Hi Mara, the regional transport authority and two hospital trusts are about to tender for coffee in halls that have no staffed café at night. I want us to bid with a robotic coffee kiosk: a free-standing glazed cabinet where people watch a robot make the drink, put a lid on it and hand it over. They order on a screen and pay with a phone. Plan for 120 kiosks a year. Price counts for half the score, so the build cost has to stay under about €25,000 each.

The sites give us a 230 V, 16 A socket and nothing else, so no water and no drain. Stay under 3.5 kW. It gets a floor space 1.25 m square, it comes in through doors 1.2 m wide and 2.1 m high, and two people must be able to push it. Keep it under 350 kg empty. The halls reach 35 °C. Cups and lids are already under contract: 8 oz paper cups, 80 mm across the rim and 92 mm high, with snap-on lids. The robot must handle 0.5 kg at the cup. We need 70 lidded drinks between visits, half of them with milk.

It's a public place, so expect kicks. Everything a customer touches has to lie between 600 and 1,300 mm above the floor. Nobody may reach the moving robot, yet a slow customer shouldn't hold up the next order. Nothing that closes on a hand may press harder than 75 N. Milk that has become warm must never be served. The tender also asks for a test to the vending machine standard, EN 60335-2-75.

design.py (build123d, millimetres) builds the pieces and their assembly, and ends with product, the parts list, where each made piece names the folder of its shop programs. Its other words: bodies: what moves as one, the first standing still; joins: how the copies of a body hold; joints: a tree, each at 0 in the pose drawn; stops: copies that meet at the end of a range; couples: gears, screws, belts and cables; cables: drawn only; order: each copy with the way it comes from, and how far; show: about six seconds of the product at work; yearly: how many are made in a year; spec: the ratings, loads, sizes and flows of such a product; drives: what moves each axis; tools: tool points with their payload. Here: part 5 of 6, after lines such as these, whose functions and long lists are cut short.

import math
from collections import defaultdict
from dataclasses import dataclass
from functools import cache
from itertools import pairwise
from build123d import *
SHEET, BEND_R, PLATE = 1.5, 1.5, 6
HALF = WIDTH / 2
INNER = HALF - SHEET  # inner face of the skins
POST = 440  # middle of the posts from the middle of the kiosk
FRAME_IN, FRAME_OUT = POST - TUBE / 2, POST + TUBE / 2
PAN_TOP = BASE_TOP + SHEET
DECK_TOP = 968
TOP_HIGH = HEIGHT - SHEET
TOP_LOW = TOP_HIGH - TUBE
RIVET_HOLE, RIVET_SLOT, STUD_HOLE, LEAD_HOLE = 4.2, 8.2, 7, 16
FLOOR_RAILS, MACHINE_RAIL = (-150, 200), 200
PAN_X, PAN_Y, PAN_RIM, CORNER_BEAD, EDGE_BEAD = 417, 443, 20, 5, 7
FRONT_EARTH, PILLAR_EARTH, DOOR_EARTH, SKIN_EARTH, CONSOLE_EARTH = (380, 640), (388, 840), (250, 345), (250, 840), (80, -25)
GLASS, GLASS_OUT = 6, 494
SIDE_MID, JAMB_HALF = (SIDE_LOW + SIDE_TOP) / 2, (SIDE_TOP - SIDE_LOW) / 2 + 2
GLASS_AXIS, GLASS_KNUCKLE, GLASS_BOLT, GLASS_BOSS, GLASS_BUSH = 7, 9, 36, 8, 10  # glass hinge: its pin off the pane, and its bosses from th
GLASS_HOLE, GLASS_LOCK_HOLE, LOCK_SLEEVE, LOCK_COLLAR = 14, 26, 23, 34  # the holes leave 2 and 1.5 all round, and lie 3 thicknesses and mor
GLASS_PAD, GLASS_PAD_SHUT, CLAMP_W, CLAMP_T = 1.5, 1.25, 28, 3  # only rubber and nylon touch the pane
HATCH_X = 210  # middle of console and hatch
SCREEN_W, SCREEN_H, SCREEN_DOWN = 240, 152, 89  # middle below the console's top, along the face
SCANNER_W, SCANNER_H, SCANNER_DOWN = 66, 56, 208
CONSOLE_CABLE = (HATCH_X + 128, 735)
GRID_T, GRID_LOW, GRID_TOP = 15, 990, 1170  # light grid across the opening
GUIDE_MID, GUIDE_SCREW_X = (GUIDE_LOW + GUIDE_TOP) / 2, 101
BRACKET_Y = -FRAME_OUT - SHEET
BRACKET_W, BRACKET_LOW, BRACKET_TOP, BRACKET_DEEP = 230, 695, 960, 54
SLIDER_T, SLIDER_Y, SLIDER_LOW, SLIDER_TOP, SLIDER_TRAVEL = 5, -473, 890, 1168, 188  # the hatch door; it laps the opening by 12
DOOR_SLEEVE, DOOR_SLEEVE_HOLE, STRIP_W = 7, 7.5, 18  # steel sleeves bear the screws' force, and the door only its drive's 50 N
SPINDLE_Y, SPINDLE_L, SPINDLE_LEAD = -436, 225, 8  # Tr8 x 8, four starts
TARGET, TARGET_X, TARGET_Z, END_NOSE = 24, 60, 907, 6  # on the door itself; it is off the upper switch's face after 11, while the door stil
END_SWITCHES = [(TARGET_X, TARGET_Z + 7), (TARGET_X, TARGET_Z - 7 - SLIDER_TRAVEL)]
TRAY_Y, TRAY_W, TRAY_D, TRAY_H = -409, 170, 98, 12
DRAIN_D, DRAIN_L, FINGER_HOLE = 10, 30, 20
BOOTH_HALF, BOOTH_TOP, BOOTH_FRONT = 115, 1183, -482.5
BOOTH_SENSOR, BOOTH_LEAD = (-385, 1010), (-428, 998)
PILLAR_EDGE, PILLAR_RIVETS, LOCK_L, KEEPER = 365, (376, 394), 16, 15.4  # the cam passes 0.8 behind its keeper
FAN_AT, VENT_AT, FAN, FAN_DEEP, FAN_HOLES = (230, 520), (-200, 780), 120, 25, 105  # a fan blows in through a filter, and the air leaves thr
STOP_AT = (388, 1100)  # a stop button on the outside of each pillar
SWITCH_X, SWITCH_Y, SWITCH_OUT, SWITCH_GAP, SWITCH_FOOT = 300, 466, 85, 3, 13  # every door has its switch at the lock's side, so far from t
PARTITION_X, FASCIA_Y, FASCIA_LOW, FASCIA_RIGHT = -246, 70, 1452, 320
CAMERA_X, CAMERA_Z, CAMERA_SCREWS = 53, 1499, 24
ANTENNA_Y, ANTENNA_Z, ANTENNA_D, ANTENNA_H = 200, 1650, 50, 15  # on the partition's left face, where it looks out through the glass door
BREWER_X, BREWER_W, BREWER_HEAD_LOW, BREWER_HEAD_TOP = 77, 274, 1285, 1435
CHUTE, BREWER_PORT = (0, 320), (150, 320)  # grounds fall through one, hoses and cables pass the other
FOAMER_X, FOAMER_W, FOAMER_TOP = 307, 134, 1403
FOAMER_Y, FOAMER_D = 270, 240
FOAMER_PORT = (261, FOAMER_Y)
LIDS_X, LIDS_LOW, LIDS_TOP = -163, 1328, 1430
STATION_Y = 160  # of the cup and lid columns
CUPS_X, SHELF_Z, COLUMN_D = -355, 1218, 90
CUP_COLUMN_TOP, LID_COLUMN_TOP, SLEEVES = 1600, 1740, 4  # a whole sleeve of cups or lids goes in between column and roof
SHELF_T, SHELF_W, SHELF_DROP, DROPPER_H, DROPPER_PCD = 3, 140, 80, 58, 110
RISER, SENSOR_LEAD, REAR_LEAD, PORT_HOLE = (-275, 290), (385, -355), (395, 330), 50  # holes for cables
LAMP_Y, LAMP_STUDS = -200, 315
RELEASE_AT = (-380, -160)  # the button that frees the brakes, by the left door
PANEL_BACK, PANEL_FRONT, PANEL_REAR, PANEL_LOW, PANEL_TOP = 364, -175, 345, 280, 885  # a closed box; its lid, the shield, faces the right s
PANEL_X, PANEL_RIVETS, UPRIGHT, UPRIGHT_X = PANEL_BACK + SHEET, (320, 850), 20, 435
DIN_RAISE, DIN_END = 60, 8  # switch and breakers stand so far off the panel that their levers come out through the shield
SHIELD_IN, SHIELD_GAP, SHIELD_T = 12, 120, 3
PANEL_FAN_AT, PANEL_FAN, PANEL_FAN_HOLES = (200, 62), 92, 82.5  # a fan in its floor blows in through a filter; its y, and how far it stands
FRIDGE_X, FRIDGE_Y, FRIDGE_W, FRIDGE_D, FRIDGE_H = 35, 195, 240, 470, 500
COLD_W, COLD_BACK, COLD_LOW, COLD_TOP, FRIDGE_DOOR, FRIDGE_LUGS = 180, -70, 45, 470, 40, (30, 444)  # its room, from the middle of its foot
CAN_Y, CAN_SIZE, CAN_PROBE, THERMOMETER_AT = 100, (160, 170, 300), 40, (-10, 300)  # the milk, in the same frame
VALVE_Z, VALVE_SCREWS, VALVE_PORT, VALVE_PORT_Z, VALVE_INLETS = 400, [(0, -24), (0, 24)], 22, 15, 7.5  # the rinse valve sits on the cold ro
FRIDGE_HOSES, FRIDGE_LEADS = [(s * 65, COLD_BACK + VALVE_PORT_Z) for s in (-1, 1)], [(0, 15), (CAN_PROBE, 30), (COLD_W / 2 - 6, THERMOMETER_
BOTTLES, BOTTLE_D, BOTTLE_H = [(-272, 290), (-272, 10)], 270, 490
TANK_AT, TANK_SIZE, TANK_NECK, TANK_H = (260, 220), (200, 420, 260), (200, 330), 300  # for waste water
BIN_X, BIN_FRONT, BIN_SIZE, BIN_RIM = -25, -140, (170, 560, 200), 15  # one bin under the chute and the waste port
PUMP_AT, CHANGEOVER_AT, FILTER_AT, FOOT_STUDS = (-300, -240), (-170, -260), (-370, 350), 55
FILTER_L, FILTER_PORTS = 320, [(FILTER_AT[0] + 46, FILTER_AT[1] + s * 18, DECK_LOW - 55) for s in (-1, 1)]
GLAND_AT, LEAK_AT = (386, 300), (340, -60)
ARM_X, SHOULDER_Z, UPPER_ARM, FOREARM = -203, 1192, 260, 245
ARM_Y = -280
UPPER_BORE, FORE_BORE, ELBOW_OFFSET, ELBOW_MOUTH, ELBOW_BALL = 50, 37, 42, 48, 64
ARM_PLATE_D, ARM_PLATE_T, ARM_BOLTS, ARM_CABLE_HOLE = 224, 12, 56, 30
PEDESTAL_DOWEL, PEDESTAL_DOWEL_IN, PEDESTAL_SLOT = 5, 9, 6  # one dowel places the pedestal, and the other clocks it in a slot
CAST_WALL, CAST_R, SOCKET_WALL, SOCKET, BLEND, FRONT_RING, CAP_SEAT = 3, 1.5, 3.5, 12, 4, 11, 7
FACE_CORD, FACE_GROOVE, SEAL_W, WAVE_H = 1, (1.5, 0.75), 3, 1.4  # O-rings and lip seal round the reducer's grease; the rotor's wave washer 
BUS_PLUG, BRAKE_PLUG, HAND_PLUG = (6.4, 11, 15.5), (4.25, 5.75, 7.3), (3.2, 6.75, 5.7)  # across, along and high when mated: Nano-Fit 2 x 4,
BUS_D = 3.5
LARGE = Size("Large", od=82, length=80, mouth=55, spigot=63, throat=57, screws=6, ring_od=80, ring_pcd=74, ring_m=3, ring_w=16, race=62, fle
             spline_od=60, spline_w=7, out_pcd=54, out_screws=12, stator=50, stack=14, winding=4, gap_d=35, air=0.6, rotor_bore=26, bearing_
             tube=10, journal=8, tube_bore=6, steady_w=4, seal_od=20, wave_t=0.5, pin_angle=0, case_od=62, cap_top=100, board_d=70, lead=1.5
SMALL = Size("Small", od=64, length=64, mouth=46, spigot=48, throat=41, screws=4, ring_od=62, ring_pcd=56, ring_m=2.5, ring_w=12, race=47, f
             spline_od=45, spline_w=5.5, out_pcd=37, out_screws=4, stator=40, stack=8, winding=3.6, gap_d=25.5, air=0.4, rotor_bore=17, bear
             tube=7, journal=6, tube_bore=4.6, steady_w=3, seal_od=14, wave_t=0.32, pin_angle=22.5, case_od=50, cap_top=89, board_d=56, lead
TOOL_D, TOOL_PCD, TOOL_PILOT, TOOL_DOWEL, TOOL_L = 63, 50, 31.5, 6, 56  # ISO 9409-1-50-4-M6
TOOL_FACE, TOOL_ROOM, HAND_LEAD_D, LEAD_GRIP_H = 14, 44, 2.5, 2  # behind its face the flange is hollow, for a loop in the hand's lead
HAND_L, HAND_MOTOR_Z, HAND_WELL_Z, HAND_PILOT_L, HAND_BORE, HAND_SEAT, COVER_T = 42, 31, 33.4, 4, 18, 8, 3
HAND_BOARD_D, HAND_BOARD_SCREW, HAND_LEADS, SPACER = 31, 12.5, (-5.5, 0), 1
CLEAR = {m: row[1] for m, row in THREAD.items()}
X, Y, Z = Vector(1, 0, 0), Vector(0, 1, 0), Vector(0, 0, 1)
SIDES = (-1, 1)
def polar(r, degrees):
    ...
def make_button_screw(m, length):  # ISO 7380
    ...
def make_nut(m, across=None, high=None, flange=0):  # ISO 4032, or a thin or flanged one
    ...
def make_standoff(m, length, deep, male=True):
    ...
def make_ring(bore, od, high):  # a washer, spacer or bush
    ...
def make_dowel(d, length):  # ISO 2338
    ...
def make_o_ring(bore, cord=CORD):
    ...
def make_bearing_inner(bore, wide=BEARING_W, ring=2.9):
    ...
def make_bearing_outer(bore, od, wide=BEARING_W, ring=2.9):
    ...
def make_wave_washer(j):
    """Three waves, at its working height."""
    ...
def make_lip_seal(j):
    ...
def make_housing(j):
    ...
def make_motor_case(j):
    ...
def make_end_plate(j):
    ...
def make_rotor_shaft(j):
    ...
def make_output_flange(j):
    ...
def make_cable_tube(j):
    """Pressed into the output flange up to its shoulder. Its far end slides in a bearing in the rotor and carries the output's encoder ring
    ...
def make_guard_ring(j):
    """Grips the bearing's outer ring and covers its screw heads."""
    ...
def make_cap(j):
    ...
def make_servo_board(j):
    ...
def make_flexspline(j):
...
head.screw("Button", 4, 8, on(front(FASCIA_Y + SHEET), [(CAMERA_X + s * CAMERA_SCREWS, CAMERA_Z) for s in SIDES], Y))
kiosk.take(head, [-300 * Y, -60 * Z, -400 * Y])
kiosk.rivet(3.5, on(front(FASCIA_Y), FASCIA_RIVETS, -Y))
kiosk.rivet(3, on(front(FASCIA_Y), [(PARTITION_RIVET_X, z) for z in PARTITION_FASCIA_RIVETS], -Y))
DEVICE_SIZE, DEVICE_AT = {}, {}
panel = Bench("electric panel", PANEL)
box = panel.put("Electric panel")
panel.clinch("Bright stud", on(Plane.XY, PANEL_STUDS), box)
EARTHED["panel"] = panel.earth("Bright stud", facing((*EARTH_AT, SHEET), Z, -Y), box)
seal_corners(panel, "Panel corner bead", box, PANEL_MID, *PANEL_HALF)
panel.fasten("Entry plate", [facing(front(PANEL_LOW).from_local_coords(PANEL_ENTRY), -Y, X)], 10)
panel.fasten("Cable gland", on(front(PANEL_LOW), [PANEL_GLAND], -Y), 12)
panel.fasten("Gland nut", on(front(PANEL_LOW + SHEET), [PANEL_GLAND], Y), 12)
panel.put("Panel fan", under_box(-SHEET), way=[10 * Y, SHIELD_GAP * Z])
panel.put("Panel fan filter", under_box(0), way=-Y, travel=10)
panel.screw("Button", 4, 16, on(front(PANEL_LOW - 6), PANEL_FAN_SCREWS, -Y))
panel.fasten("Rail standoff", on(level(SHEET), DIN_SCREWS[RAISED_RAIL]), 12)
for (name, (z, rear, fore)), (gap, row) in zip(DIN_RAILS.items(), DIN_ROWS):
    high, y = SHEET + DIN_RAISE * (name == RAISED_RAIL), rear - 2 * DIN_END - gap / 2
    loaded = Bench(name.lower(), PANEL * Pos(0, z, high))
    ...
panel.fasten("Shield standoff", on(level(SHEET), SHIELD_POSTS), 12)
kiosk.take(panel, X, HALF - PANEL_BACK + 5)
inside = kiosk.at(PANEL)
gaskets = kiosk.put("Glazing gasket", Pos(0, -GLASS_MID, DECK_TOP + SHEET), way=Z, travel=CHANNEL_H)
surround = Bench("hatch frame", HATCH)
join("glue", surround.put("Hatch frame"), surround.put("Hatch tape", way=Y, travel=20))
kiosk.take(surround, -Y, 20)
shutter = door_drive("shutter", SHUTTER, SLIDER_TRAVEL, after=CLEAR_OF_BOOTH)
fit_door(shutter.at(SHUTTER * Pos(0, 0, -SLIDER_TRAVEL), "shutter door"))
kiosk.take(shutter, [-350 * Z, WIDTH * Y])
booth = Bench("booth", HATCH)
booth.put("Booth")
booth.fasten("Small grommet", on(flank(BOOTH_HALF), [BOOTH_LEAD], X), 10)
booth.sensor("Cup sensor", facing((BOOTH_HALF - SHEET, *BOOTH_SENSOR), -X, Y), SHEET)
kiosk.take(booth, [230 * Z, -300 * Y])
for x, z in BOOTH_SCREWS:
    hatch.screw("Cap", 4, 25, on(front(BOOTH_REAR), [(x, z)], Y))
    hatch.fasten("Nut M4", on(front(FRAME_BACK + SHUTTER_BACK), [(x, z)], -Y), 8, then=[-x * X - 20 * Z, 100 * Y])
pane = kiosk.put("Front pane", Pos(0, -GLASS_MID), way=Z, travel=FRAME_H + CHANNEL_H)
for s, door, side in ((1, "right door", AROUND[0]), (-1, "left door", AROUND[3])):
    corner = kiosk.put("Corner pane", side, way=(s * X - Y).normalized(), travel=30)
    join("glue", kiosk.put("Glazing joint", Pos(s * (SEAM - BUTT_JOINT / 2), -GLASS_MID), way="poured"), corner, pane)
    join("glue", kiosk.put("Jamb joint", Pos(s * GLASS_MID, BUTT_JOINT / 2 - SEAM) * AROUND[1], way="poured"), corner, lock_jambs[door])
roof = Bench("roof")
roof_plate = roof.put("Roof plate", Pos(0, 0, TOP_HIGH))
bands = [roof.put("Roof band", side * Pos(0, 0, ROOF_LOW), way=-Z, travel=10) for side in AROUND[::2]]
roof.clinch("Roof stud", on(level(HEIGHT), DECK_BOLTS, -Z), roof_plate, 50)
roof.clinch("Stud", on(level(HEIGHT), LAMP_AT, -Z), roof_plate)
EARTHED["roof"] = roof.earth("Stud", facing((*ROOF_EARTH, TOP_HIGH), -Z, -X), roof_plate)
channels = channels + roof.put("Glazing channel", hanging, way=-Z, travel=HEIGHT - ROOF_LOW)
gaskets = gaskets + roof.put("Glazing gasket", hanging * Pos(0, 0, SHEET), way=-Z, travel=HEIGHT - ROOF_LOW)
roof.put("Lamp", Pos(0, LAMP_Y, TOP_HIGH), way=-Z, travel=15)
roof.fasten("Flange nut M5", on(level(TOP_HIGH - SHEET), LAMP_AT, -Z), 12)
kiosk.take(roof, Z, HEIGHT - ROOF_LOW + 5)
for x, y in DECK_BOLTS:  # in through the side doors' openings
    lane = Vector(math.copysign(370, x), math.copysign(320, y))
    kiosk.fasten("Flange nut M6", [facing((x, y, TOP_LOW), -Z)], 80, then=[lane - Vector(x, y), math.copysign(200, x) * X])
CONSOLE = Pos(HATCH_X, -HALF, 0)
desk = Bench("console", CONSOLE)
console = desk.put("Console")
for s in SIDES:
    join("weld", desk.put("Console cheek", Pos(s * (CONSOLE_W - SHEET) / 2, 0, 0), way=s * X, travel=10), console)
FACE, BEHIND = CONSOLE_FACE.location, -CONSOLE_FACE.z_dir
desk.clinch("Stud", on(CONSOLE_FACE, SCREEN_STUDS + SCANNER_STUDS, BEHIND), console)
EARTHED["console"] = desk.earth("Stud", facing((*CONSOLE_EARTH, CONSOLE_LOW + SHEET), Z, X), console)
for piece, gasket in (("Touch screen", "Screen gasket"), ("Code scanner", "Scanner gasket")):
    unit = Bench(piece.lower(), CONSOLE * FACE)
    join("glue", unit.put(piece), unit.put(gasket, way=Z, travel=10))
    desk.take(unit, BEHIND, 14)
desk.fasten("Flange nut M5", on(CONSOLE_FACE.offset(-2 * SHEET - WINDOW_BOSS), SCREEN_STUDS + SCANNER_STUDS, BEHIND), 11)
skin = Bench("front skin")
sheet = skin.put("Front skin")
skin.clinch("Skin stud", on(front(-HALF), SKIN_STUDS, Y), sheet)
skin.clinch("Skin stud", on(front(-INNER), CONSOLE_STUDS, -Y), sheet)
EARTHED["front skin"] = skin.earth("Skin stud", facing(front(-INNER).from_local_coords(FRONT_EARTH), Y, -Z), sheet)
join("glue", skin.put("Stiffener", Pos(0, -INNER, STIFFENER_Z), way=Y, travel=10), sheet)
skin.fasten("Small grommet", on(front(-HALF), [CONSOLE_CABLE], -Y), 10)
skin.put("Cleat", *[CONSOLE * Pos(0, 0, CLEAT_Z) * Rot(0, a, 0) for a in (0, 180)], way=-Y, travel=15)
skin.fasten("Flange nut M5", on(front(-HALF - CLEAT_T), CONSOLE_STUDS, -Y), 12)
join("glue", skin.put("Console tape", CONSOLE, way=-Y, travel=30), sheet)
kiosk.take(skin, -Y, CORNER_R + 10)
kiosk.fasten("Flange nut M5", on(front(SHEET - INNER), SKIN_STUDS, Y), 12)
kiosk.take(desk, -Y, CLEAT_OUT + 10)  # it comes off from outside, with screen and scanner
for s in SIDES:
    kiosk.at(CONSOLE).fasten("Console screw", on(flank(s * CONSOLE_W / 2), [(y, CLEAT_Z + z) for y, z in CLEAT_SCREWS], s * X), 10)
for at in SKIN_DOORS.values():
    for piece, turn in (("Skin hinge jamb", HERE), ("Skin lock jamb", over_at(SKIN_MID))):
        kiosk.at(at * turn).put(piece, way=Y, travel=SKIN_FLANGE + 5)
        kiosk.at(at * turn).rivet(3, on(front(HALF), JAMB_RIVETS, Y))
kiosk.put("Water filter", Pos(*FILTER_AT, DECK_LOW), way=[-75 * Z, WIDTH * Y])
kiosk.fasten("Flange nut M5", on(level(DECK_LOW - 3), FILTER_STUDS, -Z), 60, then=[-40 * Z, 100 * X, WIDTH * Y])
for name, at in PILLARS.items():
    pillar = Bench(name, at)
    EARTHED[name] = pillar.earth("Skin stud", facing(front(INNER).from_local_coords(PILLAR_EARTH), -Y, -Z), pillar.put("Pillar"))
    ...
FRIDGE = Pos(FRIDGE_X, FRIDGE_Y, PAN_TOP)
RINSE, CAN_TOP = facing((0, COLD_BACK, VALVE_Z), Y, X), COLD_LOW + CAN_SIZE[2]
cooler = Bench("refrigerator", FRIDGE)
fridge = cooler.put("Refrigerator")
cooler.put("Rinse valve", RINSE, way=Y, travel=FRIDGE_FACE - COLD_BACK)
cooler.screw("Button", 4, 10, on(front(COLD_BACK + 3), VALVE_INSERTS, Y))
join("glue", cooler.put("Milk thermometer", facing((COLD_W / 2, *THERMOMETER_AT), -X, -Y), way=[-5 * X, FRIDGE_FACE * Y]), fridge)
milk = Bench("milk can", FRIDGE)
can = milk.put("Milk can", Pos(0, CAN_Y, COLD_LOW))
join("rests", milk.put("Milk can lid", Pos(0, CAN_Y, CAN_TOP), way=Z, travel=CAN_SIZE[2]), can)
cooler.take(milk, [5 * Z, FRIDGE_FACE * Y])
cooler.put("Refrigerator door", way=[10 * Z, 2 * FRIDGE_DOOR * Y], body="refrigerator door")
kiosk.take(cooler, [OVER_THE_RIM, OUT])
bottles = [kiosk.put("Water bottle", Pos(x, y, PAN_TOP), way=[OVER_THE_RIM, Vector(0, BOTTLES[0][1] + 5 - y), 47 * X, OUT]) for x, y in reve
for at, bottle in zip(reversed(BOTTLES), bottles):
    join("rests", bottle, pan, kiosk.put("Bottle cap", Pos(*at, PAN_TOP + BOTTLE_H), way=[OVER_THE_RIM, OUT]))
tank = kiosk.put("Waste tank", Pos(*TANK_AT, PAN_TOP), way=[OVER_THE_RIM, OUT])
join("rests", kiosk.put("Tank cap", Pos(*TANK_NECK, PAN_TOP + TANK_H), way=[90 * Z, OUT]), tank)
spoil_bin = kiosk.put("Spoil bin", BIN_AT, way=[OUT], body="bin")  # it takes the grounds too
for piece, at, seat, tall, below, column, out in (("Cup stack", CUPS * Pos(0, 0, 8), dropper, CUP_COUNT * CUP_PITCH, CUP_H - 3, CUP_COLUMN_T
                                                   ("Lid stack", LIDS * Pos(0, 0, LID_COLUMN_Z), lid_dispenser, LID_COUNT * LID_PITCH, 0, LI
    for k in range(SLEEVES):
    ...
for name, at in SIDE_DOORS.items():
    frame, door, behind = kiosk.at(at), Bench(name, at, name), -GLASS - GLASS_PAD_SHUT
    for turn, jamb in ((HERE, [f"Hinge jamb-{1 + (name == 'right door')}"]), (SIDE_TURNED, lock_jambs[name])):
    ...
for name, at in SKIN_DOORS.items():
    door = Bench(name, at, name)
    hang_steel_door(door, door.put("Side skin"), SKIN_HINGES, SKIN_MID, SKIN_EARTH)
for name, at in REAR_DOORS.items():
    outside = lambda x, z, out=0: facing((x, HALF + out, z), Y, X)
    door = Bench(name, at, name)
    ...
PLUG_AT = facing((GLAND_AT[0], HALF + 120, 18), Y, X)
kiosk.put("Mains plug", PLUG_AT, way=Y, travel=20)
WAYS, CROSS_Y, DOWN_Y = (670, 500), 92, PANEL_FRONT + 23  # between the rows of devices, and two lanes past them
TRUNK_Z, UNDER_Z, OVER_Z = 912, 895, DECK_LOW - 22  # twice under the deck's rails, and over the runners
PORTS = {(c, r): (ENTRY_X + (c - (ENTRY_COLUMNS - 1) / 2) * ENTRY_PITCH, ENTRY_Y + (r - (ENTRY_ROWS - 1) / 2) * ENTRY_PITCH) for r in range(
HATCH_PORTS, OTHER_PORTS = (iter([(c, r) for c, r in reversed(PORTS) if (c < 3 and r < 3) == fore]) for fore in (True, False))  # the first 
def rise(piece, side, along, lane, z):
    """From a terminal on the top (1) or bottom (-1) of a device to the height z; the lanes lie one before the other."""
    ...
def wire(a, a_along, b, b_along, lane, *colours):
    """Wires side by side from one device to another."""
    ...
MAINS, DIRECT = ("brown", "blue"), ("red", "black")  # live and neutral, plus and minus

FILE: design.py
for lane, (a, a_along, b, b_along, colours) in enumerate((
        ("Isolator", 9, "Residual current breaker", 9, MAINS), ("Residual current breaker", -9, "Mains filter", 17, MAINS), ("Mains filter", -14, "Circuit breakers", 27, MAINS),
        ("Circuit breakers", -27, "Supply 48 V", 20, MAINS), ("Circuit breakers", -18, "Supply 24 V", -10, MAINS), ("Circuit breakers", -9, "Supply 12 V", 10, MAINS),
        ("Circuit breakers", 9, "Heater contactor", 14, MAINS), ("Circuit breakers", 18, "Heater contactor", -8, MAINS),
        ("Supply 48 V", -20, "Arm fuse", 20, DIRECT), ("Supply 24 V", 10, "Terminal row", -45, DIRECT), ("Supply 12 V", -10, "Computer", 60, DIRECT), ("Terminal row", 50, "Arm fuse", -14, DIRECT),
        ("Arm fuse", 10, "Arm contactor", 18, DIRECT), ("Arm contactor", -2, "Arm contactor 2", 18, DIRECT), ("Arm contactor 2", -2, "Inrush limiter", 14, DIRECT),
        ("Inrush limiter", -14, "Braking chopper", 10, DIRECT), ("Safety relay", -18, "Stepper driver", -3, DIRECT), ("Safety relay", -10, "Stepper driver 2", -3, DIRECT))):
    wire(a, a_along, b, b_along, lane, *colours)
for lane, (a, a_along, b, b_along) in enumerate((
        ("Terminal row", -54, "PLC", 60), ("Terminal row", -36, "Safety relay", 5), ("Safety relay", 14, "Terminal row", -20), ("PLC", 20, "Stepper driver", 8), ("PLC", 10, "Stepper driver 2", 8),
        ("PLC", 30, "Computer", -20), ("Computer", 40, "Terminal row", -10), ("Arm fuse", -22, "Terminal row", 35), ("Braking chopper", -14, "Terminal row", -28),
        *[("Safety relay", along, contactor, end) for contactor in ("Arm contactor", "Arm contactor 2", "Heater contactor") for along, end in ((-10, -8), (-18, -16))])):  # coil and mirror contact
    wire(a, a_along, b, b_along, lane + 2, "violet", "white")


def behind(piece, along, z=None, ports=OTHER_PORTS):
    """From a device down through the next free membrane, round a drip loop, and up behind the panel to the height z, or to the trunk."""
    (c, r), middle = next(ports), DEVICE_AT[piece][2]
    (x, y), way, low = PORTS[c, r], max([way for way in WAYS if way < middle], default=PANEL_LOW + 52), PANEL_LOW - 35 - 9 * c
    start = rise(piece, -1, along, c, way)
    down = [(PANEL_X + 16 + 3.5 * c, DOWN_Y, at) for at in (way, PANEL_LOW + 52)] if way in WAYS else []
    return [*start, *down, (x, y, PANEL_LOW + 30), (x, y, low), (PANEL_BACK - 14 - 9 * c, y, low), (PANEL_BACK - 14 - 9 * c, y, z or TRUNK_Z - 3 * r)]


def beside(piece, along, y, z=None, ports=OTHER_PORTS):
    """And on behind the panel to y."""
    *start, (x, _, z) = points = behind(piece, along, z, ports)
    return [*points, (x, y, z)]


def across(piece, along, y, x, z=OVER_Z):
    """From the trunk up between two rails, and under the deck to x."""
    points = beside(piece, along, y)
    return [*points, (points[-1][0], y, z), (x, y, z)]


# mains
x, y = GLAND_AT
run(9, spot(PLUG_AT, 0, 0, 0), (x, y, 18), (x, y, WAYS[1] - 70), *reversed(rise("Isolator", -1, -7, 3, WAYS[1])), finish="black rubber")
for d, along, y, port in ((8, 10, BREWER_PORT[1], (BREWER_PORT[0] + 12, BREWER_PORT[1])), (7, -10, MACHINE_RAIL, (FOAMER_PORT[0] + 6, FOAMER_Y - 2))):
    run(d, *beside("Heater contactor", along, y, UNDER_Z - 35), (*port, UNDER_Z - 35), (*port, DECK_TOP + 30), finish="black rubber")
run(6, *behind("Circuit breakers", 0, 415), (FRIDGE_X + FRIDGE_W / 2 + 50, -20, 415), (FRIDGE_X + FRIDGE_W / 2, -20, 415), finish="black rubber")

# earth
EARTH = "#9ab820 plastic"
lug = lambda at: [spot(at, along, 0, 3.5) for along in (6, 25)]
strap = lambda a, b, *between: run(3, *lug(a), *between, *reversed(lug(b)), finish=EARTH)
x, y = GLAND_AT  # the lead's earth core leaves its sheath inside the panel
cable(3, leg([spot(PLUG_AT, 0, 0, 0), (x, y, 18), (x, y, PANEL_LOW + 50), *reversed(lug(EARTHED["panel"]))], 31.5), finish=EARTH)
run(3, *lug(EARTHED["panel"] * Rot(0, 0, 180)), *reversed(rise("Terminal row", 1, 58, 1, WAYS[1] - 35)), finish=EARTH)
run(3, *beside("Terminal row", 58, POST, spot(POST_EARTH["supply"], 25, 0, 0)[2]), *reversed(lug(POST_EARTH["supply"])), finish=EARTH)
for name in ("pan", "deck", "front skin", "roof", *PILLARS):
    strap(POST_EARTH[name], EARTHED[name])
through_deck = lambda at, k: tuple(Vector(at) + Vector(polar(3.2, 90 * k)))[:2]  # four leads share a small grommet
x, y = through_deck(REAR_LEAD, 1)
strap(POST_EARTH["lower frame"], POST_EARTH["upper frame"], (x, y + 50, UNDER_Z + 5), (x, y, UNDER_Z + 5), (x, y, DECK_TOP + 30))
x, z = CONSOLE_CABLE
strap(EARTHED["front skin"] * Rot(0, 0, 180), EARTHED["console"], (x - 3.3, 25 - HALF, z), (x - 3.3, CONSOLE_EARTH[1] - HALF, z))
for name, at in (REAR_DOORS | SKIN_DOORS).items():  # a door's wire hangs in a loop by the hinge
    z = (at.inverse() * EARTHED[name]).position.Z
    slack = [spot(at, PILLAR_EDGE - 12, FRAME_OUT + 14, z + up) for up in (-40, 40)]
    cable(3, leg([*lug(POST_EARTH[name]), *slack], 10), leg([spot(at, DOOR_EARTH[0] + 50, INNER - 3.5, z + 40), *reversed(lug(EARTHED[name]))], 10, name), finish=EARTH)

# hatch, shutter, booth, console and floor
STOP_WIRE = "yellow plastic"
for frame, driver, along, ports in ((HATCH, "Stepper driver 2", -18, HATCH_PORTS), (SHUTTER, "Stepper driver", -15, OTHER_PORTS)):
    motor, (shut, opened) = spot(frame * SPINDLE, 21, 0, -25), (spot(frame, x, BRACKET_Y + 40, z) for x, z in END_SWITCHES)
    run(5, *beside(driver, 0, *motor[1:], ports), motor)  # four cores for the motor and two for its brake
    for piece, end, finish in (("Safety relay", shut, STOP_WIRE), ("PLC", opened, "grey plastic")):
        run(3, *beside(piece, along, end[1] + 25, end[2], ports), (end[0], end[1] + 25, end[2]), end, finish=finish)
x, z = CONSOLE_CABLE
run(5, *beside("Computer", -40, -FRAME_IN, z, HATCH_PORTS), (x + 1.5, -FRAME_OUT, z), (x + 1.5, -HALF - 35, z), *[spot(CONSOLE * FACE, 90, -SCREEN_DOWN - SCREEN_H / 2 - down, -10) for down in (35, 0)])
cable(3, leg([(0, -SCREEN_DOWN - SCREEN_H / 2, -10), (0, SCANNER_H / 2 - SCANNER_DOWN, -10)], 0, frame=CONSOLE * FACE))


def lead_up(at, k, piece, along, z):
    """Along the trunk and up through a small grommet, to the height z."""
    x, y = through_deck(at, k)
    points = beside(piece, along, y, ports=HATCH_PORTS if at == SENSOR_LEAD else OTHER_PORTS)
    return [*points, (x, y, points[-1][2]), (x, y, z)]


(y, z), wall = BOOTH_SENSOR, HATCH_X + BOOTH_HALF
run(3, *lead_up(SENSOR_LEAD, 3, "PLC", -30, z), (SENSOR_LEAD[0], y, z), (wall - SHEET + 40, y, z))
y, z = BOOTH_LEAD
run(3, *lead_up(SENSOR_LEAD, 2, "PLC", -40, z - 8), (wall + 25, y, z), (HATCH_X + GUIDE_SCREW_X - 3, y, z), (HATCH_X + GUIDE_SCREW_X - 3, BRACKET_Y + GRID_T, z))
for d, along, (x, y), top_z in ((4, 15, (PUMP_AT[0], PUMP_AT[1] - 30), 80), (3, 22, CHANGEOVER_AT, 60)):
    run(d, *behind("Terminal row", along, PAN_TOP + 200), (x, y, PAN_TOP + 200), (x, y, PAN_TOP + top_z))
*start, (_, _, z), _ = behind("PLC", 10)
run(3, *start, (*LEAK_AT, z), (*LEAK_AT, PAN_TOP + 12))

# rinse valve, milk's thermometer and level sensors
CAP_TOP, BOTTLE_TOP, ROOF_WAY = PAN_TOP + TANK_H + 6, PAN_TOP + BOTTLE_H, FRIDGE_H + 25
for (piece, along), (x, y), inside in zip((("Terminal row", -20), ("PLC", 0), ("PLC", 5)), FRIDGE_LEADS, (
        lambda x, y: [(x, y, VALVE_Z), (x, COLD_BACK + 60, VALVE_Z)], lambda x, y: [(x, y, VALVE_Z + 30), (x, CAN_Y, VALVE_Z + 30), (x, CAN_Y, CAN_TOP + 16)], lambda x, y: [(x, y, THERMOMETER_AT[1] + 40)])):
    run(3, *beside(piece, along, FRIDGE_Y + y, PAN_TOP + ROOF_WAY), *[spot(FRIDGE, *p) for p in [(x, y, ROOF_WAY), *inside(x, y)]])
x, y = TANK_NECK[0] + 12, TANK_NECK[1] + 18
run(3, *beside("PLC", 30, y, CAP_TOP + 50), (x, y, CAP_TOP + 50), (x, y, CAP_TOP))
for k, (x, y) in enumerate(BOTTLES):
    run(3, *across("PLC", 60 - 6 * k, 140 - 6 * k, x + 17), (x + 17, 140 - 6 * k, BOTTLE_TOP + 120), (x + 17, y, BOTTLE_TOP + 120), (x + 17, y, BOTTLE_TOP + 16))


def riser(k, piece, along, z):
    """Under the deck behind the chute, and up through it behind the partition, to the height z."""
    (x, y, _), low = Vector(RISER) + Vector(polar(7.5, 45 * k)), OVER_Z - 10 + 3 * k
    return *across(piece, along, y + 95, x, low), (x, y, low), (x, y, z)


# stop circuit
SILL_Z, BESIDE = DECK_TOP + 25, PARTITION_X + 14  # on the deck, and along the partition's right face
tail = lambda at, y, z, x=0: [spot(at, x, y - back, z) for back in (62, 40)]  # into the back of a switch or a button
switch = {door: tail(at, SWITCH_Y, SWITCH_OUT) for door, at in SWITCH_AT.items()}
run(3, *lead_up(REAR_LEAD, 2, "Safety relay", 12, switch["upper door"][0][2]), (REAR_LEAD[0], *switch["upper door"][0][1:]), *switch["upper door"], finish=STOP_WIRE)
run(3, *lead_up(SENSOR_LEAD, 1, "Safety relay", -12, switch["right door"][0][2]), (SENSOR_LEAD[0], *switch["right door"][0][1:]), switch["right door"][1], finish=STOP_WIRE)
x, y, z = switch["left door"][0]
run(3, *riser(1, "Safety relay", 6, SILL_Z), (x - 10, RISER[1] - 40, SILL_Z), (x, y, SILL_Z), *switch["left door"], finish=STOP_WIRE)
for door, along in (("left skin", -9), ("right skin", 9)):
    run(3, *beside("Safety relay", along, *switch[door][1][1:]), switch[door][1], finish=STOP_WIRE)
x, y, z = switch["lower door"][0]
run(3, *across("Safety relay", 0, y, x), *switch["lower door"], finish=STOP_WIRE)
for s in SIDES:  # each button has two leads
    right_stop, left_stop = (tail(at, HALF, STOP_AT[1] + 5 * s, STOP_AT[0]) for at in (HERE, turned_over))
    run(3, *lead_up(REAR_LEAD, 3 * (s > 0), "Safety relay", 18 + 2 * s, right_stop[0][2]), *right_stop, finish=STOP_WIRE)
    run(3, *across("Safety relay", 2 * s - 6, y - 7 + 2 * s, x + 50), (x + 50, y - 7 + 2 * s, left_stop[0][2]), (x, *left_stop[0][1:]), *left_stop, finish=STOP_WIRE)
for s in SIDES:
    x, y = RELEASE_AT[0], RELEASE_AT[1] + 5 * s
    run(3, *beside("Terminal row", 2 * s - 50, y, UNDER_Z), (x, y, UNDER_Z), (x, y, DECK_TOP - 40))

# stations
run(4, *riser(4, "Terminal row", 45, SHELF_Z + 30), (CUPS_X, RISER[1], SHELF_Z + 30), (CUPS_X, STATION_Y + 112, SHELF_Z + 30))
run(3, *riser(5, "PLC", 36, SHELF_SENSOR[1]), (SHELF_EDGE - 50, RISER[1] - 20, SHELF_SENSOR[1]), (SHELF_EDGE - 50, *SHELF_SENSOR), (SHELF_EDGE + SHELF_T - 40, *SHELF_SENSOR))
run(4, *riser(7, "Terminal row", 35, LIDS_LOW + 50), (BESIDE + 10, RISER[1] - 5, LIDS_LOW + 50), (BESIDE + 10, STATION_Y + 74, LIDS_LOW + 50))
run(3, *riser(0, "Computer", 70, CAMERA_Z), (BESIDE, RISER[1], CAMERA_Z), (BESIDE, FASCIA_Y + 20, CAMERA_Z), (CAMERA_X, FASCIA_Y + 20, CAMERA_Z), (CAMERA_X, FASCIA_Y, CAMERA_Z))
run(4, *riser(6, "Terminal row", 8, TOP_LOW - 20), (30 - LAMP_STUDS, LAMP_Y + 160, TOP_LOW - 20), (30 - LAMP_STUDS, LAMP_Y + 80, TOP_HIGH - 9), (30 - LAMP_STUDS, LAMP_Y + 25, TOP_HIGH - 9))
for piece, along, finish, k in (("PLC", 45, "grey plastic", 0), ("Safety relay", 15, STOP_WIRE, 1)):  # commands and interlock loops of coffee machine and foamer
    for x, y in ((BREWER_PORT[0] - 4 * k, BREWER_PORT[1] + 16), (FOAMER_PORT[0] + 3.5 - 3.5 * k, FOAMER_Y + 5 + 4 * k)):
        points = beside(piece, along, y)
        run(3, *points, (x, y, points[-1][2]), (x, y, DECK_TOP + 30), finish=finish)

# the fans' leads hang in a loop by the hinge; the upper one climbs the rear post
for (door, at), side in zip(REAR_DOORS.items(), (1, -1)):
    (x, y, z), post = spot(at, FAN_AT[0] + 60, INNER - 12, FAN_AT[1]), (20 - FRAME_IN, FRAME_IN - 20)
    start = beside("Terminal row", 28, post[1], z + 110) if side > 0 else (*riser(2, "Terminal row", 0, SILL_Z), (*post, SILL_Z), (*post, z + 110))
    slack = side * (PILLAR_EDGE - 20), FRAME_OUT + 14
    cable(4, leg([*start, (*slack, z + 110), (*slack, z - 40)], 13), leg([(x + side * 25, y, z - 40), (x + side * 25, y, z), (x, y, z)], 13, door), finish="grey plastic")

# water from one bottle or the other through changeover valve, pump and filter to the coffee machine and the rinse valve; milk from the can through the rinse valve and the foamer
HOSE, PUMP_TOP, NECK = "white plastic", PAN_TOP + 102, BOTTLE_TOP + 50
pump_y, inlet_at = PUMP_AT[1] + 50, lambda valve, s, out=0: spot(valve, -VALVE_PORT - out, s * VALVE_INLETS, VALVE_PORT_Z)
outlet_at = lambda valve, out=0: spot(valve, VALVE_PORT + out, 0, VALVE_PORT_Z)
for bottle, s, z in zip(BOTTLES, SIDES, (NECK + 20, NECK)):
    x, y, _ = corner = inlet_at(CHANGEOVER, s, 32)
    run(8, (*bottle, PAN_TOP + 15), (*bottle, z), (x - 50, BIN_FRONT - 20, z), (x, y, z), corner, inlet_at(CHANGEOVER, s), finish=HOSE)
x, y, _ = corner = outlet_at(CHANGEOVER, 32)
run(8, outlet_at(CHANGEOVER), corner, (x, y, PUMP_TOP + 50), (PUMP_AT[0] + 20, pump_y, PUMP_TOP + 50), (PUMP_AT[0] + 20, pump_y, PUMP_TOP), finish=HOSE)
(outlet, inlet), x, lane = FILTER_PORTS, -190, MACHINE_RAIL + 45
run(8, (PUMP_AT[0] - 20, pump_y, PUMP_TOP), (PUMP_AT[0] - 20, pump_y, NECK + 120), (x, inlet[1], NECK + 120), (x, *inlet[1:]), inlet, finish=HOSE)
run(8, outlet, (x - 20, *outlet[1:]), (x + 20, lane, OVER_Z), (BREWER_PORT[0] - 14, lane, OVER_Z), (BREWER_PORT[0] - 14, BREWER_PORT[1], OVER_Z), (BREWER_PORT[0] - 14, BREWER_PORT[1], DECK_TOP + 30), finish=HOSE)
rinse, x, (water_hole, milk_hole) = FRIDGE * RINSE, BIN_X - BIN_SIZE[0] / 2 - 50, (spot(FRIDGE, *p, ROOF_WAY) for p in FRIDGE_HOSES)
run(6, outlet, (x - 70, *outlet[1:]), (x, lane, NECK), (x, *water_hole[1:]), water_hole, (*water_hole[:2], inlet_at(rinse, -1)[2]), inlet_at(rinse, -1), finish=HOSE)
x, y, z = inlet_at(rinse, 1, 45)
run(6, spot(FRIDGE, 0, CAN_Y, COLD_LOW + 10), (*spot(FRIDGE, 0, CAN_Y, 0)[:2], z), (x, y + 60, z), (x, y, z), inlet_at(rinse, 1), finish=HOSE)
x, y = FOAMER_PORT[0] - 3, FOAMER_Y - 7
run(6, outlet_at(rinse), (*milk_hole[:2], outlet_at(rinse)[2]), (*milk_hole[:2], UNDER_Z - 60), (x, y, UNDER_Z), (x, y, DECK_TOP + 30), finish=HOSE)
run(6, (FOAMER_X - FOAMER_W / 2, 200, BREWER_HEAD_LOW), (BREWER_X + BREWER_W / 2, 200, BREWER_HEAD_LOW), finish=HOSE)

# the drains of coffee machine, foamer and drip tray fall all the way to the tank's cap; that of the tray passes between the two door drives and under the shutter's motor
(x, y), aside, between = TANK_NECK, FRIDGE_X + FRIDGE_W / 2 + 14, SPINDLE_Y + 53
for d, (px, py), port in ((12, (BREWER_PORT[0], BREWER_PORT[1] - 14), (x - 16, y + 12)), (8, (FOAMER_PORT[0] - 6, FOAMER_Y + 3), (x - 16, y - 12))):
    run(d, (px, py, DECK_TOP + 30), (px, py, UNDER_Z), (aside, port[1], UNDER_Z - 120), (aside, port[1], CAP_TOP + 120), (*port, CAP_TOP + 50), (*port, CAP_TOP), finish=HOSE)
run(12, (HATCH_X, TRAY_Y, DECK_TOP + SHEET - DRAIN_L), (HATCH_X, TRAY_Y, UNDER_Z), (HATCH_X, between, UNDER_Z - 70), (HATCH_X, between, BRACKET_LOW - 100), (x + 12, y - 12, CAP_TOP + 50), (x + 12, y - 12, CAP_TOP), finish=HOSE)

# The arm's bus is a sleeved bundle of PTFE wires: 2 x 0.5 mm2 each for 48 V and ground, and 0.14 mm2 for the two 24 V cores and the CAN pair. Its crimped contacts are
# threaded through the hollow shafts and then clicked into their keyed shell. Only 24 V, ground and CAN go on to the hand. Each length is drawn as one round cable
feed = leg([*beside("Terminal row", -58, ARM_Y + 25, UNDER_Z), (ARM_X, ARM_Y, UNDER_Z), (ARM_X, ARM_Y, DECK_TOP + ARM_PLATE_T)], 14)
cable(BUS_D, feed, base.through)
cable(BUS_D, base.branch, shoulder.through)
cable(BUS_D, shoulder.branch, backward(elbow.branch))
cable(BUS_D, backward(elbow.through), leg([(0, 0, SOCKET + 2), (0, 0, ELBOW_OFFSET), (ELBOW_MOUTH, 0, ELBOW_OFFSET)], 20, "forearm", ELBOW), backward(pitch.branch))
cable(BUS_D, backward(pitch.through), backward(yaw.branch))
cable(BUS_D, backward(yaw.through), backward(roll.branch))

# The hand's lead is gripped at both ends of the last cable tube, and twists between them. In the tool flange it lies in a loop, 115 longer than the straight way.
r, low, high = 3.05 * HAND_LEAD_D, SOCKET - TOOL_L + LEAD_GRIP_H, HAND_BOARD_Z - HAND_PLUG[2]
arc = lambda centre, radius, angle, z, climb=0: ((centre[0] + polar(radius, angle)[0], centre[1] + polar(radius, angle)[1], z), Vector(*polar(1, angle + 90), climb).normalized())
wide, gain = (1 + math.sqrt(2)) * r, high - low - 2 * r
loop = [((0, 0, low), Z), *[arc((r, r), r, a, low + r) for a in (-90, -22.5)], *[arc((0, 0), wide, 45 + 45 * k, low + r + gain * k / 6, gain / (1.5 * math.pi * wide) * (0 < k < 6)) for k in range(7)],
        *[arc((r, -r), r, a, high - r) for a in (22.5, 90)], ((0, 0, high), Z)]
cable(HAND_LEAD_D, backward(roll.through), [["hand", spot(HAND, *p), way_in(HAND, way)] for p, way in loop])
cable(2.5, leg([(*HAND_LEADS, 0), (*HAND_LEADS, -HAND_PILOT_L - SPACER)], 0, "hand", HAND * HAND_BOARD), finish="grey plastic")  # six cores to the gear motor

# the antenna's coaxial lead stays on the partition's left side
x, low = PARTITION_X - SHEET - ANTENNA_H / 2, ANTENNA_Z - 2 * ANTENNA_D
points = riser(3, "Computer", -60, low)
run(3, *points, (points[-1][0], ANTENNA_Y, low), (x, ANTENNA_Y, low + 25), (x, ANTENNA_Y, ANTENNA_Z - ANTENNA_D / 2), finish="black plastic")

# the panel's fan lies under the terminal row, and runs whenever the 24 V are on
run(3, *rise("Terminal row", -1, -35, 1, PANEL_LOW + SHEET + FAN_DEEP))

PIERCED = tuple(sorted({(*at[:2], lead["d"]) for lead in CABLES for _, at, _ in lead["through"] if tuple(at[:2]) in PORTS.values()}))

if __name__ == "__main__":
    assembly = Compound(children=[
        *[at * make_lower_post() for at in PLACES["Lower post"]],  # Lower post
        *[at * make_upper_post() for at in PLACES["Upper post"]],  # Upper post
        *[at * make_rail() for at in PLACES["Rail"]],  # Rail
        *[at * make_arm_rail() for at in PLACES["Arm rail"]],  # Arm rail
        *[at * make_upright() for at in PLACES["Upright"]],  # Upright
        *[at * make_shutter_tab() for at in PLACES["Shutter tab"]],  # Shutter tab
        *[at * make_sleeve() for at in PLACES["Sleeve"]],  # Sleeve
        *[at * make_castor_plate() for at in PLACES["Castor plate"]],  # Castor plate
        *[at * make_post_foot() for at in PLACES["Post foot"]],  # Post foot
        *[at * make_ledge() for at in PLACES["Ledge"]],  # Ledge
        *[at * make_corner_plate() for at in PLACES["Corner plate"]],  # Corner plate
        *[at * make_floor_pan() for at in PLACES["Floor pan"]],  # Floor pan
        *[at * make_corner_bead(PAN_RIM, 2 * CORNER_BEAD) for at in PLACES["Pan corner bead"]],  # Pan corner bead
        *[at * make_edge_bead() for at in PLACES["Pan edge bead"]],  # Pan edge bead
        *[at * make_runner() for at in PLACES["Runner"]],  # Runner
        *[at * make_deck() for at in PLACES["Deck"]],  # Deck
        *[at * make_foot_pad() for at in PLACES["Foot pad"]],  # Foot pad
        *[at * make_foot_stem() for at in PLACES["Foot stem"]],  # Foot stem
        *[at * make_nut(12, 18, 6) for at in PLACES["Foot lock nut"]],  # Foot lock nut
        *[at * make_nut(12) for at in PLACES["Weld nut"]],  # Weld nut
        *[at * make_castor_head() for at in PLACES["Castor head"]],  # Castor head
        *[at * make_castor_fork() for at in PLACES["Castor fork"]],  # Castor fork
        *[at * make_castor_wheel() for at in PLACES["Castor wheel"]],  # Castor wheel
        *[at * make_front_skin() for at in PLACES["Front skin"]],  # Front skin
        *[at * make_side_skin() for at in PLACES["Side skin"]],  # Side skin
        *[at * make_skin_jamb(True) for at in PLACES["Skin hinge jamb"]],  # Skin hinge jamb
        *[at * make_skin_jamb(False) for at in PLACES["Skin lock jamb"]],  # Skin lock jamb
        *[at * make_stiffener() for at in PLACES["Stiffener"]],  # Stiffener
        *[at * make_pillar() for at in PLACES["Pillar"]],  # Pillar
        *[at * make_service_door() for at in PLACES["Service door"]],  # Service door
        *[at * make_roof_plate() for at in PLACES["Roof plate"]],  # Roof plate
        *[at * make_roof_band() for at in PLACES["Roof band"]],  # Roof band
        *[at * make_hinge_leaf(1) for at in PLACES["Hinge frame leaf"]],  # Hinge frame leaf
        *[at * make_hinge_leaf(-1) for at in PLACES["Hinge door leaf"]],  # Hinge door leaf
        *[at * make_lock_barrel() for at in PLACES["Lock barrel"]],  # Lock barrel
        *[at * make_lock_plug() for at in PLACES["Lock plug"]],  # Lock plug
        *[at * make_nut(19, 22, 3) for at in PLACES["Lock nut"]],  # Lock nut
        *[at * make_lock_cam() for at in PLACES["Lock cam"]],  # Lock cam
        *[at * make_fan(FAN, FAN_HOLES) for at in PLACES["Fan"]],  # Fan
        *[at * make_fan_filter(FAN, FAN_HOLES) for at in PLACES["Fan filter"]],  # Fan filter
        *[at * make_channel() for at in PLACES["Glazing channel"]],  # Glazing channel
        *[at * make_gasket() for at in PLACES["Glazing gasket"]],  # Glazing gasket
        *[at * make_front_pane() for at in PLACES["Front pane"]],  # Front pane
        *[at * make_side_pane() for at in PLACES["Side pane"]],  # Side pane
        *[at * make_corner_pane() for at in PLACES["Corner pane"]],  # Corner pane
        *[at * make_butt_joint() for at in PLACES["Glazing joint"]],  # Glazing joint
        *[at * make_butt_joint(SIDE_MID - JAMB_HALF, SIDE_MID + JAMB_HALF) for at in PLACES["Jamb joint"]],  # Jamb joint
        *[at * make_jamb(True) for at in PLACES["Hinge jamb"]],  # Hinge jamb
        *[at * make_jamb(False) for at in PLACES["Lock jamb"]],  # Lock jamb
        *[at * make_door_foam() for at in PLACES["Door foam"]],  # Door foam
        *[at * make_ring(GLASS_BOSS, GLASS_BUSH, GLASS + 2) for at in PLACES["Glass bush"]],  # Glass bush
        *[at * make_glass_hinge(1) for at in PLACES["Glass hinge frame leaf"]],  # Glass hinge frame leaf
        *[at * make_glass_hinge(-1) for at in PLACES["Glass hinge door leaf"]],  # Glass hinge door leaf
        *[at * make_clamp_plate(CLEAR[5], CLAMP_T) for at in PLACES["Hinge clamp plate"]],  # Hinge clamp plate
        *[at * make_clamp_plate(GLASS_BUSH, GLASS_PAD) for at in PLACES["Hinge gasket"]],  # Hinge gasket
        *[at * make_lock_sleeve() for at in PLACES["Lock sleeve"]],  # Lock sleeve
        *[at * make_ring(LOCK_SLEEVE, LOCK_COLLAR, GLASS_PAD) for at in PLACES["Lock gasket"]],  # Lock gasket
        *[at * make_ring(19.2, LOCK_COLLAR, SHEET) for at in PLACES["Lock washer"]],  # Lock washer
        *[at * make_switch_target() for at in PLACES["Switch target"]],  # Switch target
        *[at * make_console() for at in PLACES["Console"]],  # Console
        *[at * make_console_cheek() for at in PLACES["Console cheek"]],  # Console cheek
        *[at * make_console_tape() for at in PLACES["Console tape"]],  # Console tape
        *[at * make_button_screw(4, 8) for at in PLACES["Console screw"]],  # Console screw
        *[at * make_cleat() for at in PLACES["Cleat"]],  # Cleat
        *[at * make_screen() for at in PLACES["Touch screen"]],  # Touch screen
        *[at * make_scanner() for at in PLACES["Code scanner"]],  # Code scanner
        *[at * make_window_gasket(*SCREEN_WINDOW) for at in PLACES["Screen gasket"]],  # Screen gasket
        *[at * make_window_gasket(*SCANNER_WINDOW) for at in PLACES["Scanner gasket"]],  # Scanner gasket
        *[at * make_hatch_frame() for at in PLACES["Hatch frame"]],  # Hatch frame
        *[at * make_hatch_tape() for at in PLACES["Hatch tape"]],  # Hatch tape
        *[at * make_grid_bar(1) for at in PLACES["Light grid"]],  # Light grid
        *[at * make_grid_bar(-1) for at in PLACES["Grid reflector"]],  # Grid reflector
        *[at * make_hatch_door() for at in PLACES["Hatch door"]],  # Hatch door
        *[at * make_ring(4.3, DOOR_SLEEVE, SLIDER_T) for at in PLACES["Door sleeve"]],  # Door sleeve
        *[at * make_door_strip() for at in PLACES["Door strip"]],  # Door strip
        *[at * make_guide() for at in PLACES["Door guide"]],  # Door guide
        *[at * make_hatch_bracket() for at in PLACES["Hatch bracket"]],  # Hatch bracket
        *[at * make_carrier() for at in PLACES["Carrier"]],  # Carrier
        *[at * make_stepper() for at in PLACES["Stepper motor"]],  # Stepper motor
        *[at * make_lead_screw() for at in PLACES["Lead screw"]],  # Lead screw
        *[at * make_lead_nut() for at in PLACES["Lead nut"]],  # Lead nut
        *[at * make_sensor(END_NOSE) for at in PLACES["End switch"]],  # End switch
        *[at * make_drip_tray() for at in PLACES["Drip tray"]],  # Drip tray
        *[at * make_grille() for at in PLACES["Grille"]],  # Grille
        *[at * make_corner_bead(TRAY_H, CORNER_BEAD) for at in PLACES["Tray corner bead"]],  # Tray corner bead
        *[at * make_drain_spigot() for at in PLACES["Drain spigot"]],  # Drain spigot
        *[at * make_sill_wiper() for at in PLACES["Sill wiper"]],  # Sill wiper
        *[at * make_booth() for at in PLACES["Booth"]],  # Booth
        *[at * make_partition() for at in PLACES["Partition"]],  # Partition
        *[at * make_fascia() for at in PLACES["Fascia"]],  # Fascia
        *[at * make_switch_bracket() for at in PLACES["Switch bracket"]],  # Switch bracket
        *[at * make_cup_shelf() for at in PLACES["Cup shelf"]],  # Cup shelf
        *[at * make_column(CUP_COLUMN_Z, CUP_COLUMN_TOP) for at in PLACES["Cup column"]],  # Cup column
        *[at * make_column(LID_COLUMN_Z, LID_COLUMN_TOP) for at in PLACES["Lid column"]],  # Lid column
        *[at * make_waste_port() for at in PLACES["Waste port"]],  # Waste port
        *[at * make_dropper() for at in PLACES["Cup dropper"]],  # Cup dropper
        *[at * make_lid_dispenser() for at in PLACES["Lid dispenser"]],  # Lid dispenser
        *[at * make_lid_ram() for at in PLACES["Lid ram"]],  # Lid ram
        *[at * make_anvil() for at in PLACES["Anvil"]],  # Anvil
        *[at * make_brewer() for at in PLACES["Coffee machine"]],  # Coffee machine
        *[at * make_brewer_display() for at in PLACES["Coffee machine display"]],  # Coffee machine display
        *[at * make_hopper() for at in PLACES["Bean hopper"]],  # Bean hopper
        *[at * make_foamer() for at in PLACES["Milk foamer"]],  # Milk foamer
        *[at * make_camera() for at in PLACES["Camera"]],  # Camera
        *[at * make_antenna() for at in PLACES["Antenna"]],  # Antenna
        *[at * make_lamp() for at in PLACES["Lamp"]],  # Lamp
        *[at * make_sensor(5) for at in PLACES["Cup sensor"]],  # Cup sensor
        *[at * make_cup() for at in PLACES["Cup"]],  # Cup
        *[at * make_lid() for at in PLACES["Lid"]],  # Lid
        *[at * make_cup_stack() for at in PLACES["Cup stack"]],  # Cup stack
        *[at * make_lid_stack() for at in PLACES["Lid stack"]],  # Lid stack
        *[at * make_fridge() for at in PLACES["Refrigerator"]],  # Refrigerator
        *[at * make_fridge_door() for at in PLACES["Refrigerator door"]],  # Refrigerator door
        *[at * make_milk_can() for at in PLACES["Milk can"]],  # Milk can
        *[at * make_can_lid() for at in PLACES["Milk can lid"]],  # Milk can lid
        *[at * make_thermometer() for at in PLACES["Milk thermometer"]],  # Milk thermometer
        *[at * make_bottle() for at in PLACES["Water bottle"]],  # Water bottle
        *[at * make_bottle_cap() for at in PLACES["Bottle cap"]],  # Bottle cap
        *[at * make_pump() for at in PLACES["Water pump"]],  # Water pump
        *[at * make_filter() for at in PLACES["Water filter"]],  # Water filter
        *[at * make_waste_tank() for at in PLACES["Waste tank"]],  # Waste tank
        *[at * make_tank_cap() for at in PLACES["Tank cap"]],  # Tank cap
        *[at * make_valve(CLEAR[4]) for at in PLACES["Rinse valve"]],  # Rinse valve
        *[at * make_valve(STUD_HOLE) for at in PLACES["Changeover valve"]],  # Changeover valve
        *[at * make_bin() for at in PLACES["Spoil bin"]],  # Spoil bin
        *[at * make_leak_probe() for at in PLACES["Leak probe"]],  # Leak probe
        *[at * make_electric_panel() for at in PLACES["Electric panel"]],  # Electric panel
        *[at * make_corner_bead(SHEET + SHIELD_GAP, CORNER_BEAD) for at in PLACES["Panel corner bead"]],  # Panel corner bead
        *[at * make_entry_plate(PIERCED) for at in PLACES["Entry plate"]],  # Entry plate
        *[at * make_fan(PANEL_FAN, PANEL_FAN_HOLES) for at in PLACES["Panel fan"]],  # Panel fan
        *[at * make_fan_filter(PANEL_FAN, PANEL_FAN_HOLES) for at in PLACES["Panel fan filter"]],  # Panel fan filter
        *[at * make_shield() for at in PLACES["Shield"]],  # Shield
        *[at * make_standoff(5, SHIELD_GAP, 12, False) for at in PLACES["Shield standoff"]],  # Shield standoff
        *[at * make_standoff(5, DIN_RAISE, 12, False) for at in PLACES["Rail standoff"]],  # Rail standoff
        *[at * make_din_rail("Top-hat rail") for at in PLACES["Top-hat rail"]],  # Top-hat rail
        *[at * make_din_rail("Short top-hat rail") for at in PLACES["Short top-hat rail"]],  # Short top-hat rail
        *[at * make_din_rail("Raised top-hat rail") for at in PLACES["Raised top-hat rail"]],  # Raised top-hat rail
        *[at * make_din_rail("Low top-hat rail") for at in PLACES["Low top-hat rail"]],  # Low top-hat rail
        *[at * make_din_device(*DEVICE_SIZE["Isolator"]) for at in PLACES["Isolator"]],  # Isolator
        *[at * make_din_device(*DEVICE_SIZE["Residual current breaker"]) for at in PLACES["Residual current breaker"]],  # Residual current breaker
        *[at * make_din_device(*DEVICE_SIZE["Mains filter"]) for at in PLACES["Mains filter"]],  # Mains filter
        *[at * make_din_device(*DEVICE_SIZE["Circuit breakers"]) for at in PLACES["Circuit breakers"]],  # Circuit breakers
        *[at * make_din_device(*DEVICE_SIZE["Arm fuse"]) for at in PLACES["Arm fuse"]],  # Arm fuse
        *[at * make_din_device(*DEVICE_SIZE["Braking chopper"]) for at in PLACES["Braking chopper"]],  # Braking chopper
        *[at * make_din_device(*DEVICE_SIZE["Terminal row"]) for at in PLACES["Terminal row"]],  # Terminal row
        *[at * make_din_device(*DEVICE_SIZE["Arm contactor"]) for at in PLACES["Arm contactor"]],  # Arm contactor
        *[at * make_din_device(*DEVICE_SIZE["Heater contactor"]) for at in PLACES["Heater contactor"]],  # Heater contactor
        *[at * make_din_device(*DEVICE_SIZE["Inrush limiter"]) for at in PLACES["Inrush limiter"]],  # Inrush limiter
        *[at * make_din_device(*DEVICE_SIZE["Safety relay"]) for at in PLACES["Safety relay"]],  # Safety relay
        *[at * make_din_device(*DEVICE_SIZE["PLC"]) for at in PLACES["PLC"]],  # PLC
        *[at * make_din_device(*DEVICE_SIZE["Supply 48 V"]) for at in PLACES["Supply 48 V"]],  # Supply 48 V
        *[at * make_din_device(*DEVICE_SIZE["Supply 24 V"]) for at in PLACES["Supply 24 V"]],  # Supply 24 V
        *[at * make_din_device(*DEVICE_SIZE["Supply 12 V"]) for at in PLACES["Supply 12 V"]],  # Supply 12 V
        *[at * make_din_device(*DEVICE_SIZE["Computer"]) for at in PLACES["Computer"]],  # Computer
        *[at * make_din_device(*DEVICE_SIZE["Stepper driver"]) for at in PLACES["Stepper driver"]],  # Stepper driver
        *[at * make_stop_button() for at in PLACES["Stop button"]],  # Stop button
        *[at * make_nut(22, 27, 6) for at in PLACES["Stop button nut"]],  # Stop button nut
        *[at * make_release_button() for at in PLACES["Release button"]],  # Release button
        *[at * make_sensor(INNER - SWITCH_Y - SWITCH_GAP) for at in PLACES["Door switch"]],  # Door switch
        *[at * make_nut(12, 18, 6) for at in PLACES["Sensor nut"]],  # Sensor nut
        *[at * make_gland() for at in PLACES["Cable gland"]],  # Cable gland
        *[at * make_nut(20, 26, 6) for at in PLACES["Gland nut"]],  # Gland nut
        *[at * make_grommet(ARM_CABLE_HOLE) for at in PLACES["Large grommet"]],  # Large grommet
        *[at * make_grommet(PORT_HOLE) for at in PLACES["Port grommet"]],  # Port grommet
        *[at * make_grommet(LEAD_HOLE) for at in PLACES["Small grommet"]],  # Small grommet
        *[at * make_plug() for at in PLACES["Mains plug"]],  # Mains plug
        *[at * make_arm_plate() for at in PLACES["Arm plate"]],  # Arm plate
        *[at * make_pedestal() for at in PLACES["Pedestal"]],  # Pedestal
        *[at * make_dowel(PEDESTAL_DOWEL, 16) for at in PLACES["Pedestal dowel"]],  # Pedestal dowel
        *[at * make_upper_tube() for at in PLACES["Upper arm tube"]],  # Upper arm tube
        *[at * make_elbow() for at in PLACES["Elbow"]],  # Elbow
        *[at * make_fore_tube() for at in PLACES["Forearm tube"]],  # Forearm tube
        *[at * make_housing(LARGE) for at in PLACES["Large housing"]],  # Large housing
        *[at * make_motor_case(LARGE) for at in PLACES["Large motor case"]],  # Large motor case
        *[at * make_end_plate(LARGE) for at in PLACES["Large end plate"]],  # Large end plate
        *[at * make_rotor_shaft(LARGE) for at in PLACES["Large rotor shaft"]],  # Large rotor shaft
        *[at * make_output_flange(LARGE) for at in PLACES["Large output flange"]],  # Large output flange
        *[at * make_cable_tube(LARGE) for at in PLACES["Large cable tube"]],  # Large cable tube
        *[at * make_guard_ring(LARGE) for at in PLACES["Large guard ring"]],  # Large guard ring
        *[at * make_cap(LARGE) for at in PLACES["Large cap"]],  # Large cap
        *[at * make_servo_board(LARGE) for at in PLACES["Large servo board"]],  # Large servo board
        *[at * make_stator(LARGE) for at in PLACES["Large stator"]],  # Large stator
        *[at * make_windings(LARGE) for at in PLACES["Large windings"]],  # Large windings
        *[at * make_magnet_rotor(LARGE) for at in PLACES["Large magnet rotor"]],  # Large magnet rotor
        *[at * make_flexspline(LARGE) for at in PLACES["Large flexspline"]],  # Large flexspline
        *[at * make_roller_outer(LARGE) for at in PLACES["Large roller bearing outer ring"]],  # Large roller bearing outer ring
        *[at * make_roller_inner(LARGE) for at in PLACES["Large roller bearing inner ring"]],  # Large roller bearing inner ring
        *[at * make_circular_spline(LARGE) for at in PLACES["Large circular spline"]],  # Large circular spline
        *[at * make_wave_generator(LARGE) for at in PLACES["Large wave generator"]],  # Large wave generator
        *[at * make_brake_coil(LARGE) for at in PLACES["Large brake"]],  # Large brake
        *[at * make_brake_disc(LARGE) for at in PLACES["Large brake disc"]],  # Large brake disc
        *[at * make_motor_ring(LARGE) for at in PLACES["Large rotor encoder ring"]],  # Large rotor encoder ring
        *[at * make_output_ring(LARGE) for at in PLACES["Large output encoder ring"]],  # Large output encoder ring
        *[at * make_encoder_reader(LARGE) for at in PLACES["Large encoder reader"]],  # Large encoder reader
        *[at * make_bearing_outer(LARGE.bearing_d, LARGE.bearing_od) for at in PLACES["Large bearing outer ring"]],  # Large bearing outer ring
        *[at * make_bearing_inner(LARGE.bearing_d) for at in PLACES["Large bearing inner ring"]],  # Large bearing inner ring
        *[at * make_bearing_outer(LARGE.journal, LARGE.tail, LARGE.steady_w, 1.4) for at in PLACES["Large tube bearing outer ring"]],  # Large tube bearing outer ring
        *[at * make_bearing_inner(LARGE.journal, LARGE.steady_w, 1.4) for at in PLACES["Large tube bearing inner ring"]],  # Large tube bearing inner ring
        *[at * make_wave_washer(LARGE) for at in PLACES["Large wave washer"]],  # Large wave washer
        *[at * make_lip_seal(LARGE) for at in PLACES["Large lip seal"]],  # Large lip seal
        *[at * make_o_ring(LARGE.grease_rings[0], FACE_CORD) for at in PLACES["Large flexspline seal"]],  # Large flexspline seal
        *[at * make_o_ring(LARGE.grease_rings[1], FACE_CORD) for at in PLACES["Large spline seal"]],  # Large spline seal
        *[at * make_board_plug(*LARGE.motor_plug) for at in PLACES["Large motor plug"]],  # Large motor plug
        *[at * make_o_ring(LARGE.case_od - 3) for at in PLACES["Large case seal"]],  # Large case seal
        *[at * make_o_ring(LARGE.cap_bore - 3) for at in PLACES["Large cap seal"]],  # Large cap seal
        *[at * make_housing(SMALL) for at in PLACES["Small housing"]],  # Small housing
        *[at * make_motor_case(SMALL) for at in PLACES["Small motor case"]],  # Small motor case
        *[at * make_end_plate(SMALL) for at in PLACES["Small end plate"]],  # Small end plate
        *[at * make_rotor_shaft(SMALL) for at in PLACES["Small rotor shaft"]],  # Small rotor shaft
        *[at * make_output_flange(SMALL) for at in PLACES["Small output flange"]],  # Small output flange
        *[at * make_cable_tube(SMALL) for at in PLACES["Small cable tube"]],  # Small cable tube
        *[at * make_guard_ring(SMALL) for at in PLACES["Small guard ring"]],  # Small guard ring
        *[at * make_cap(SMALL) for at in PLACES["Small cap"]],  # Small cap
        *[at * make_servo_board(SMALL) for at in PLACES["Small servo board"]],  # Small servo board
        *[at * make_stator(SMALL) for at in PLACES["Small stator"]],  # Small stator
        *[at * make_windings(SMALL) for at in PLACES["Small windings"]],  # Small windings
        *[at * make_magnet_rotor(SMALL) for at in PLACES["Small magnet rotor"]],  # Small magnet rotor
        *[at * make_flexspline(SMALL) for at in PLACES["Small flexspline"]],  # Small flexspline
        *[at * make_roller_outer(SMALL) for at in PLACES["Small roller bearing outer ring"]],  # Small roller bearing outer ring
        *[at * make_roller_inner(SMALL) for at in PLACES["Small roller bearing inner ring"]],  # Small roller bearing inner ring
        *[at * make_circular_spline(SMALL) for at in PLACES["Small circular spline"]],  # Small circular spline
        *[at * make_wave_generator(SMALL) for at in PLACES["Small wave generator"]],  # Small wave generator
        *[at * make_brake_coil(SMALL) for at in PLACES["Small brake"]],  # Small brake
        *[at * make_brake_disc(SMALL) for at in PLACES["Small brake disc"]],  # Small brake disc
        *[at * make_motor_ring(SMALL) for at in PLACES["Small rotor encoder ring"]],  # Small rotor encoder ring
        *[at * make_output_ring(SMALL) for at in PLACES["Small output encoder ring"]],  # Small output encoder ring
        *[at * make_encoder_reader(SMALL) for at in PLACES["Small encoder reader"]],  # Small encoder reader
        *[at * make_bearing_outer(SMALL.bearing_d, SMALL.bearing_od) for at in PLACES["Small bearing outer ring"]],  # Small bearing outer ring
        *[at * make_bearing_inner(SMALL.bearing_d) for at in PLACES["Small bearing inner ring"]],  # Small bearing inner ring
        *[at * make_bearing_outer(SMALL.journal, SMALL.tail, SMALL.steady_w, 1.4) for at in PLACES["Small tube bearing outer ring"]],  # Small tube bearing outer ring
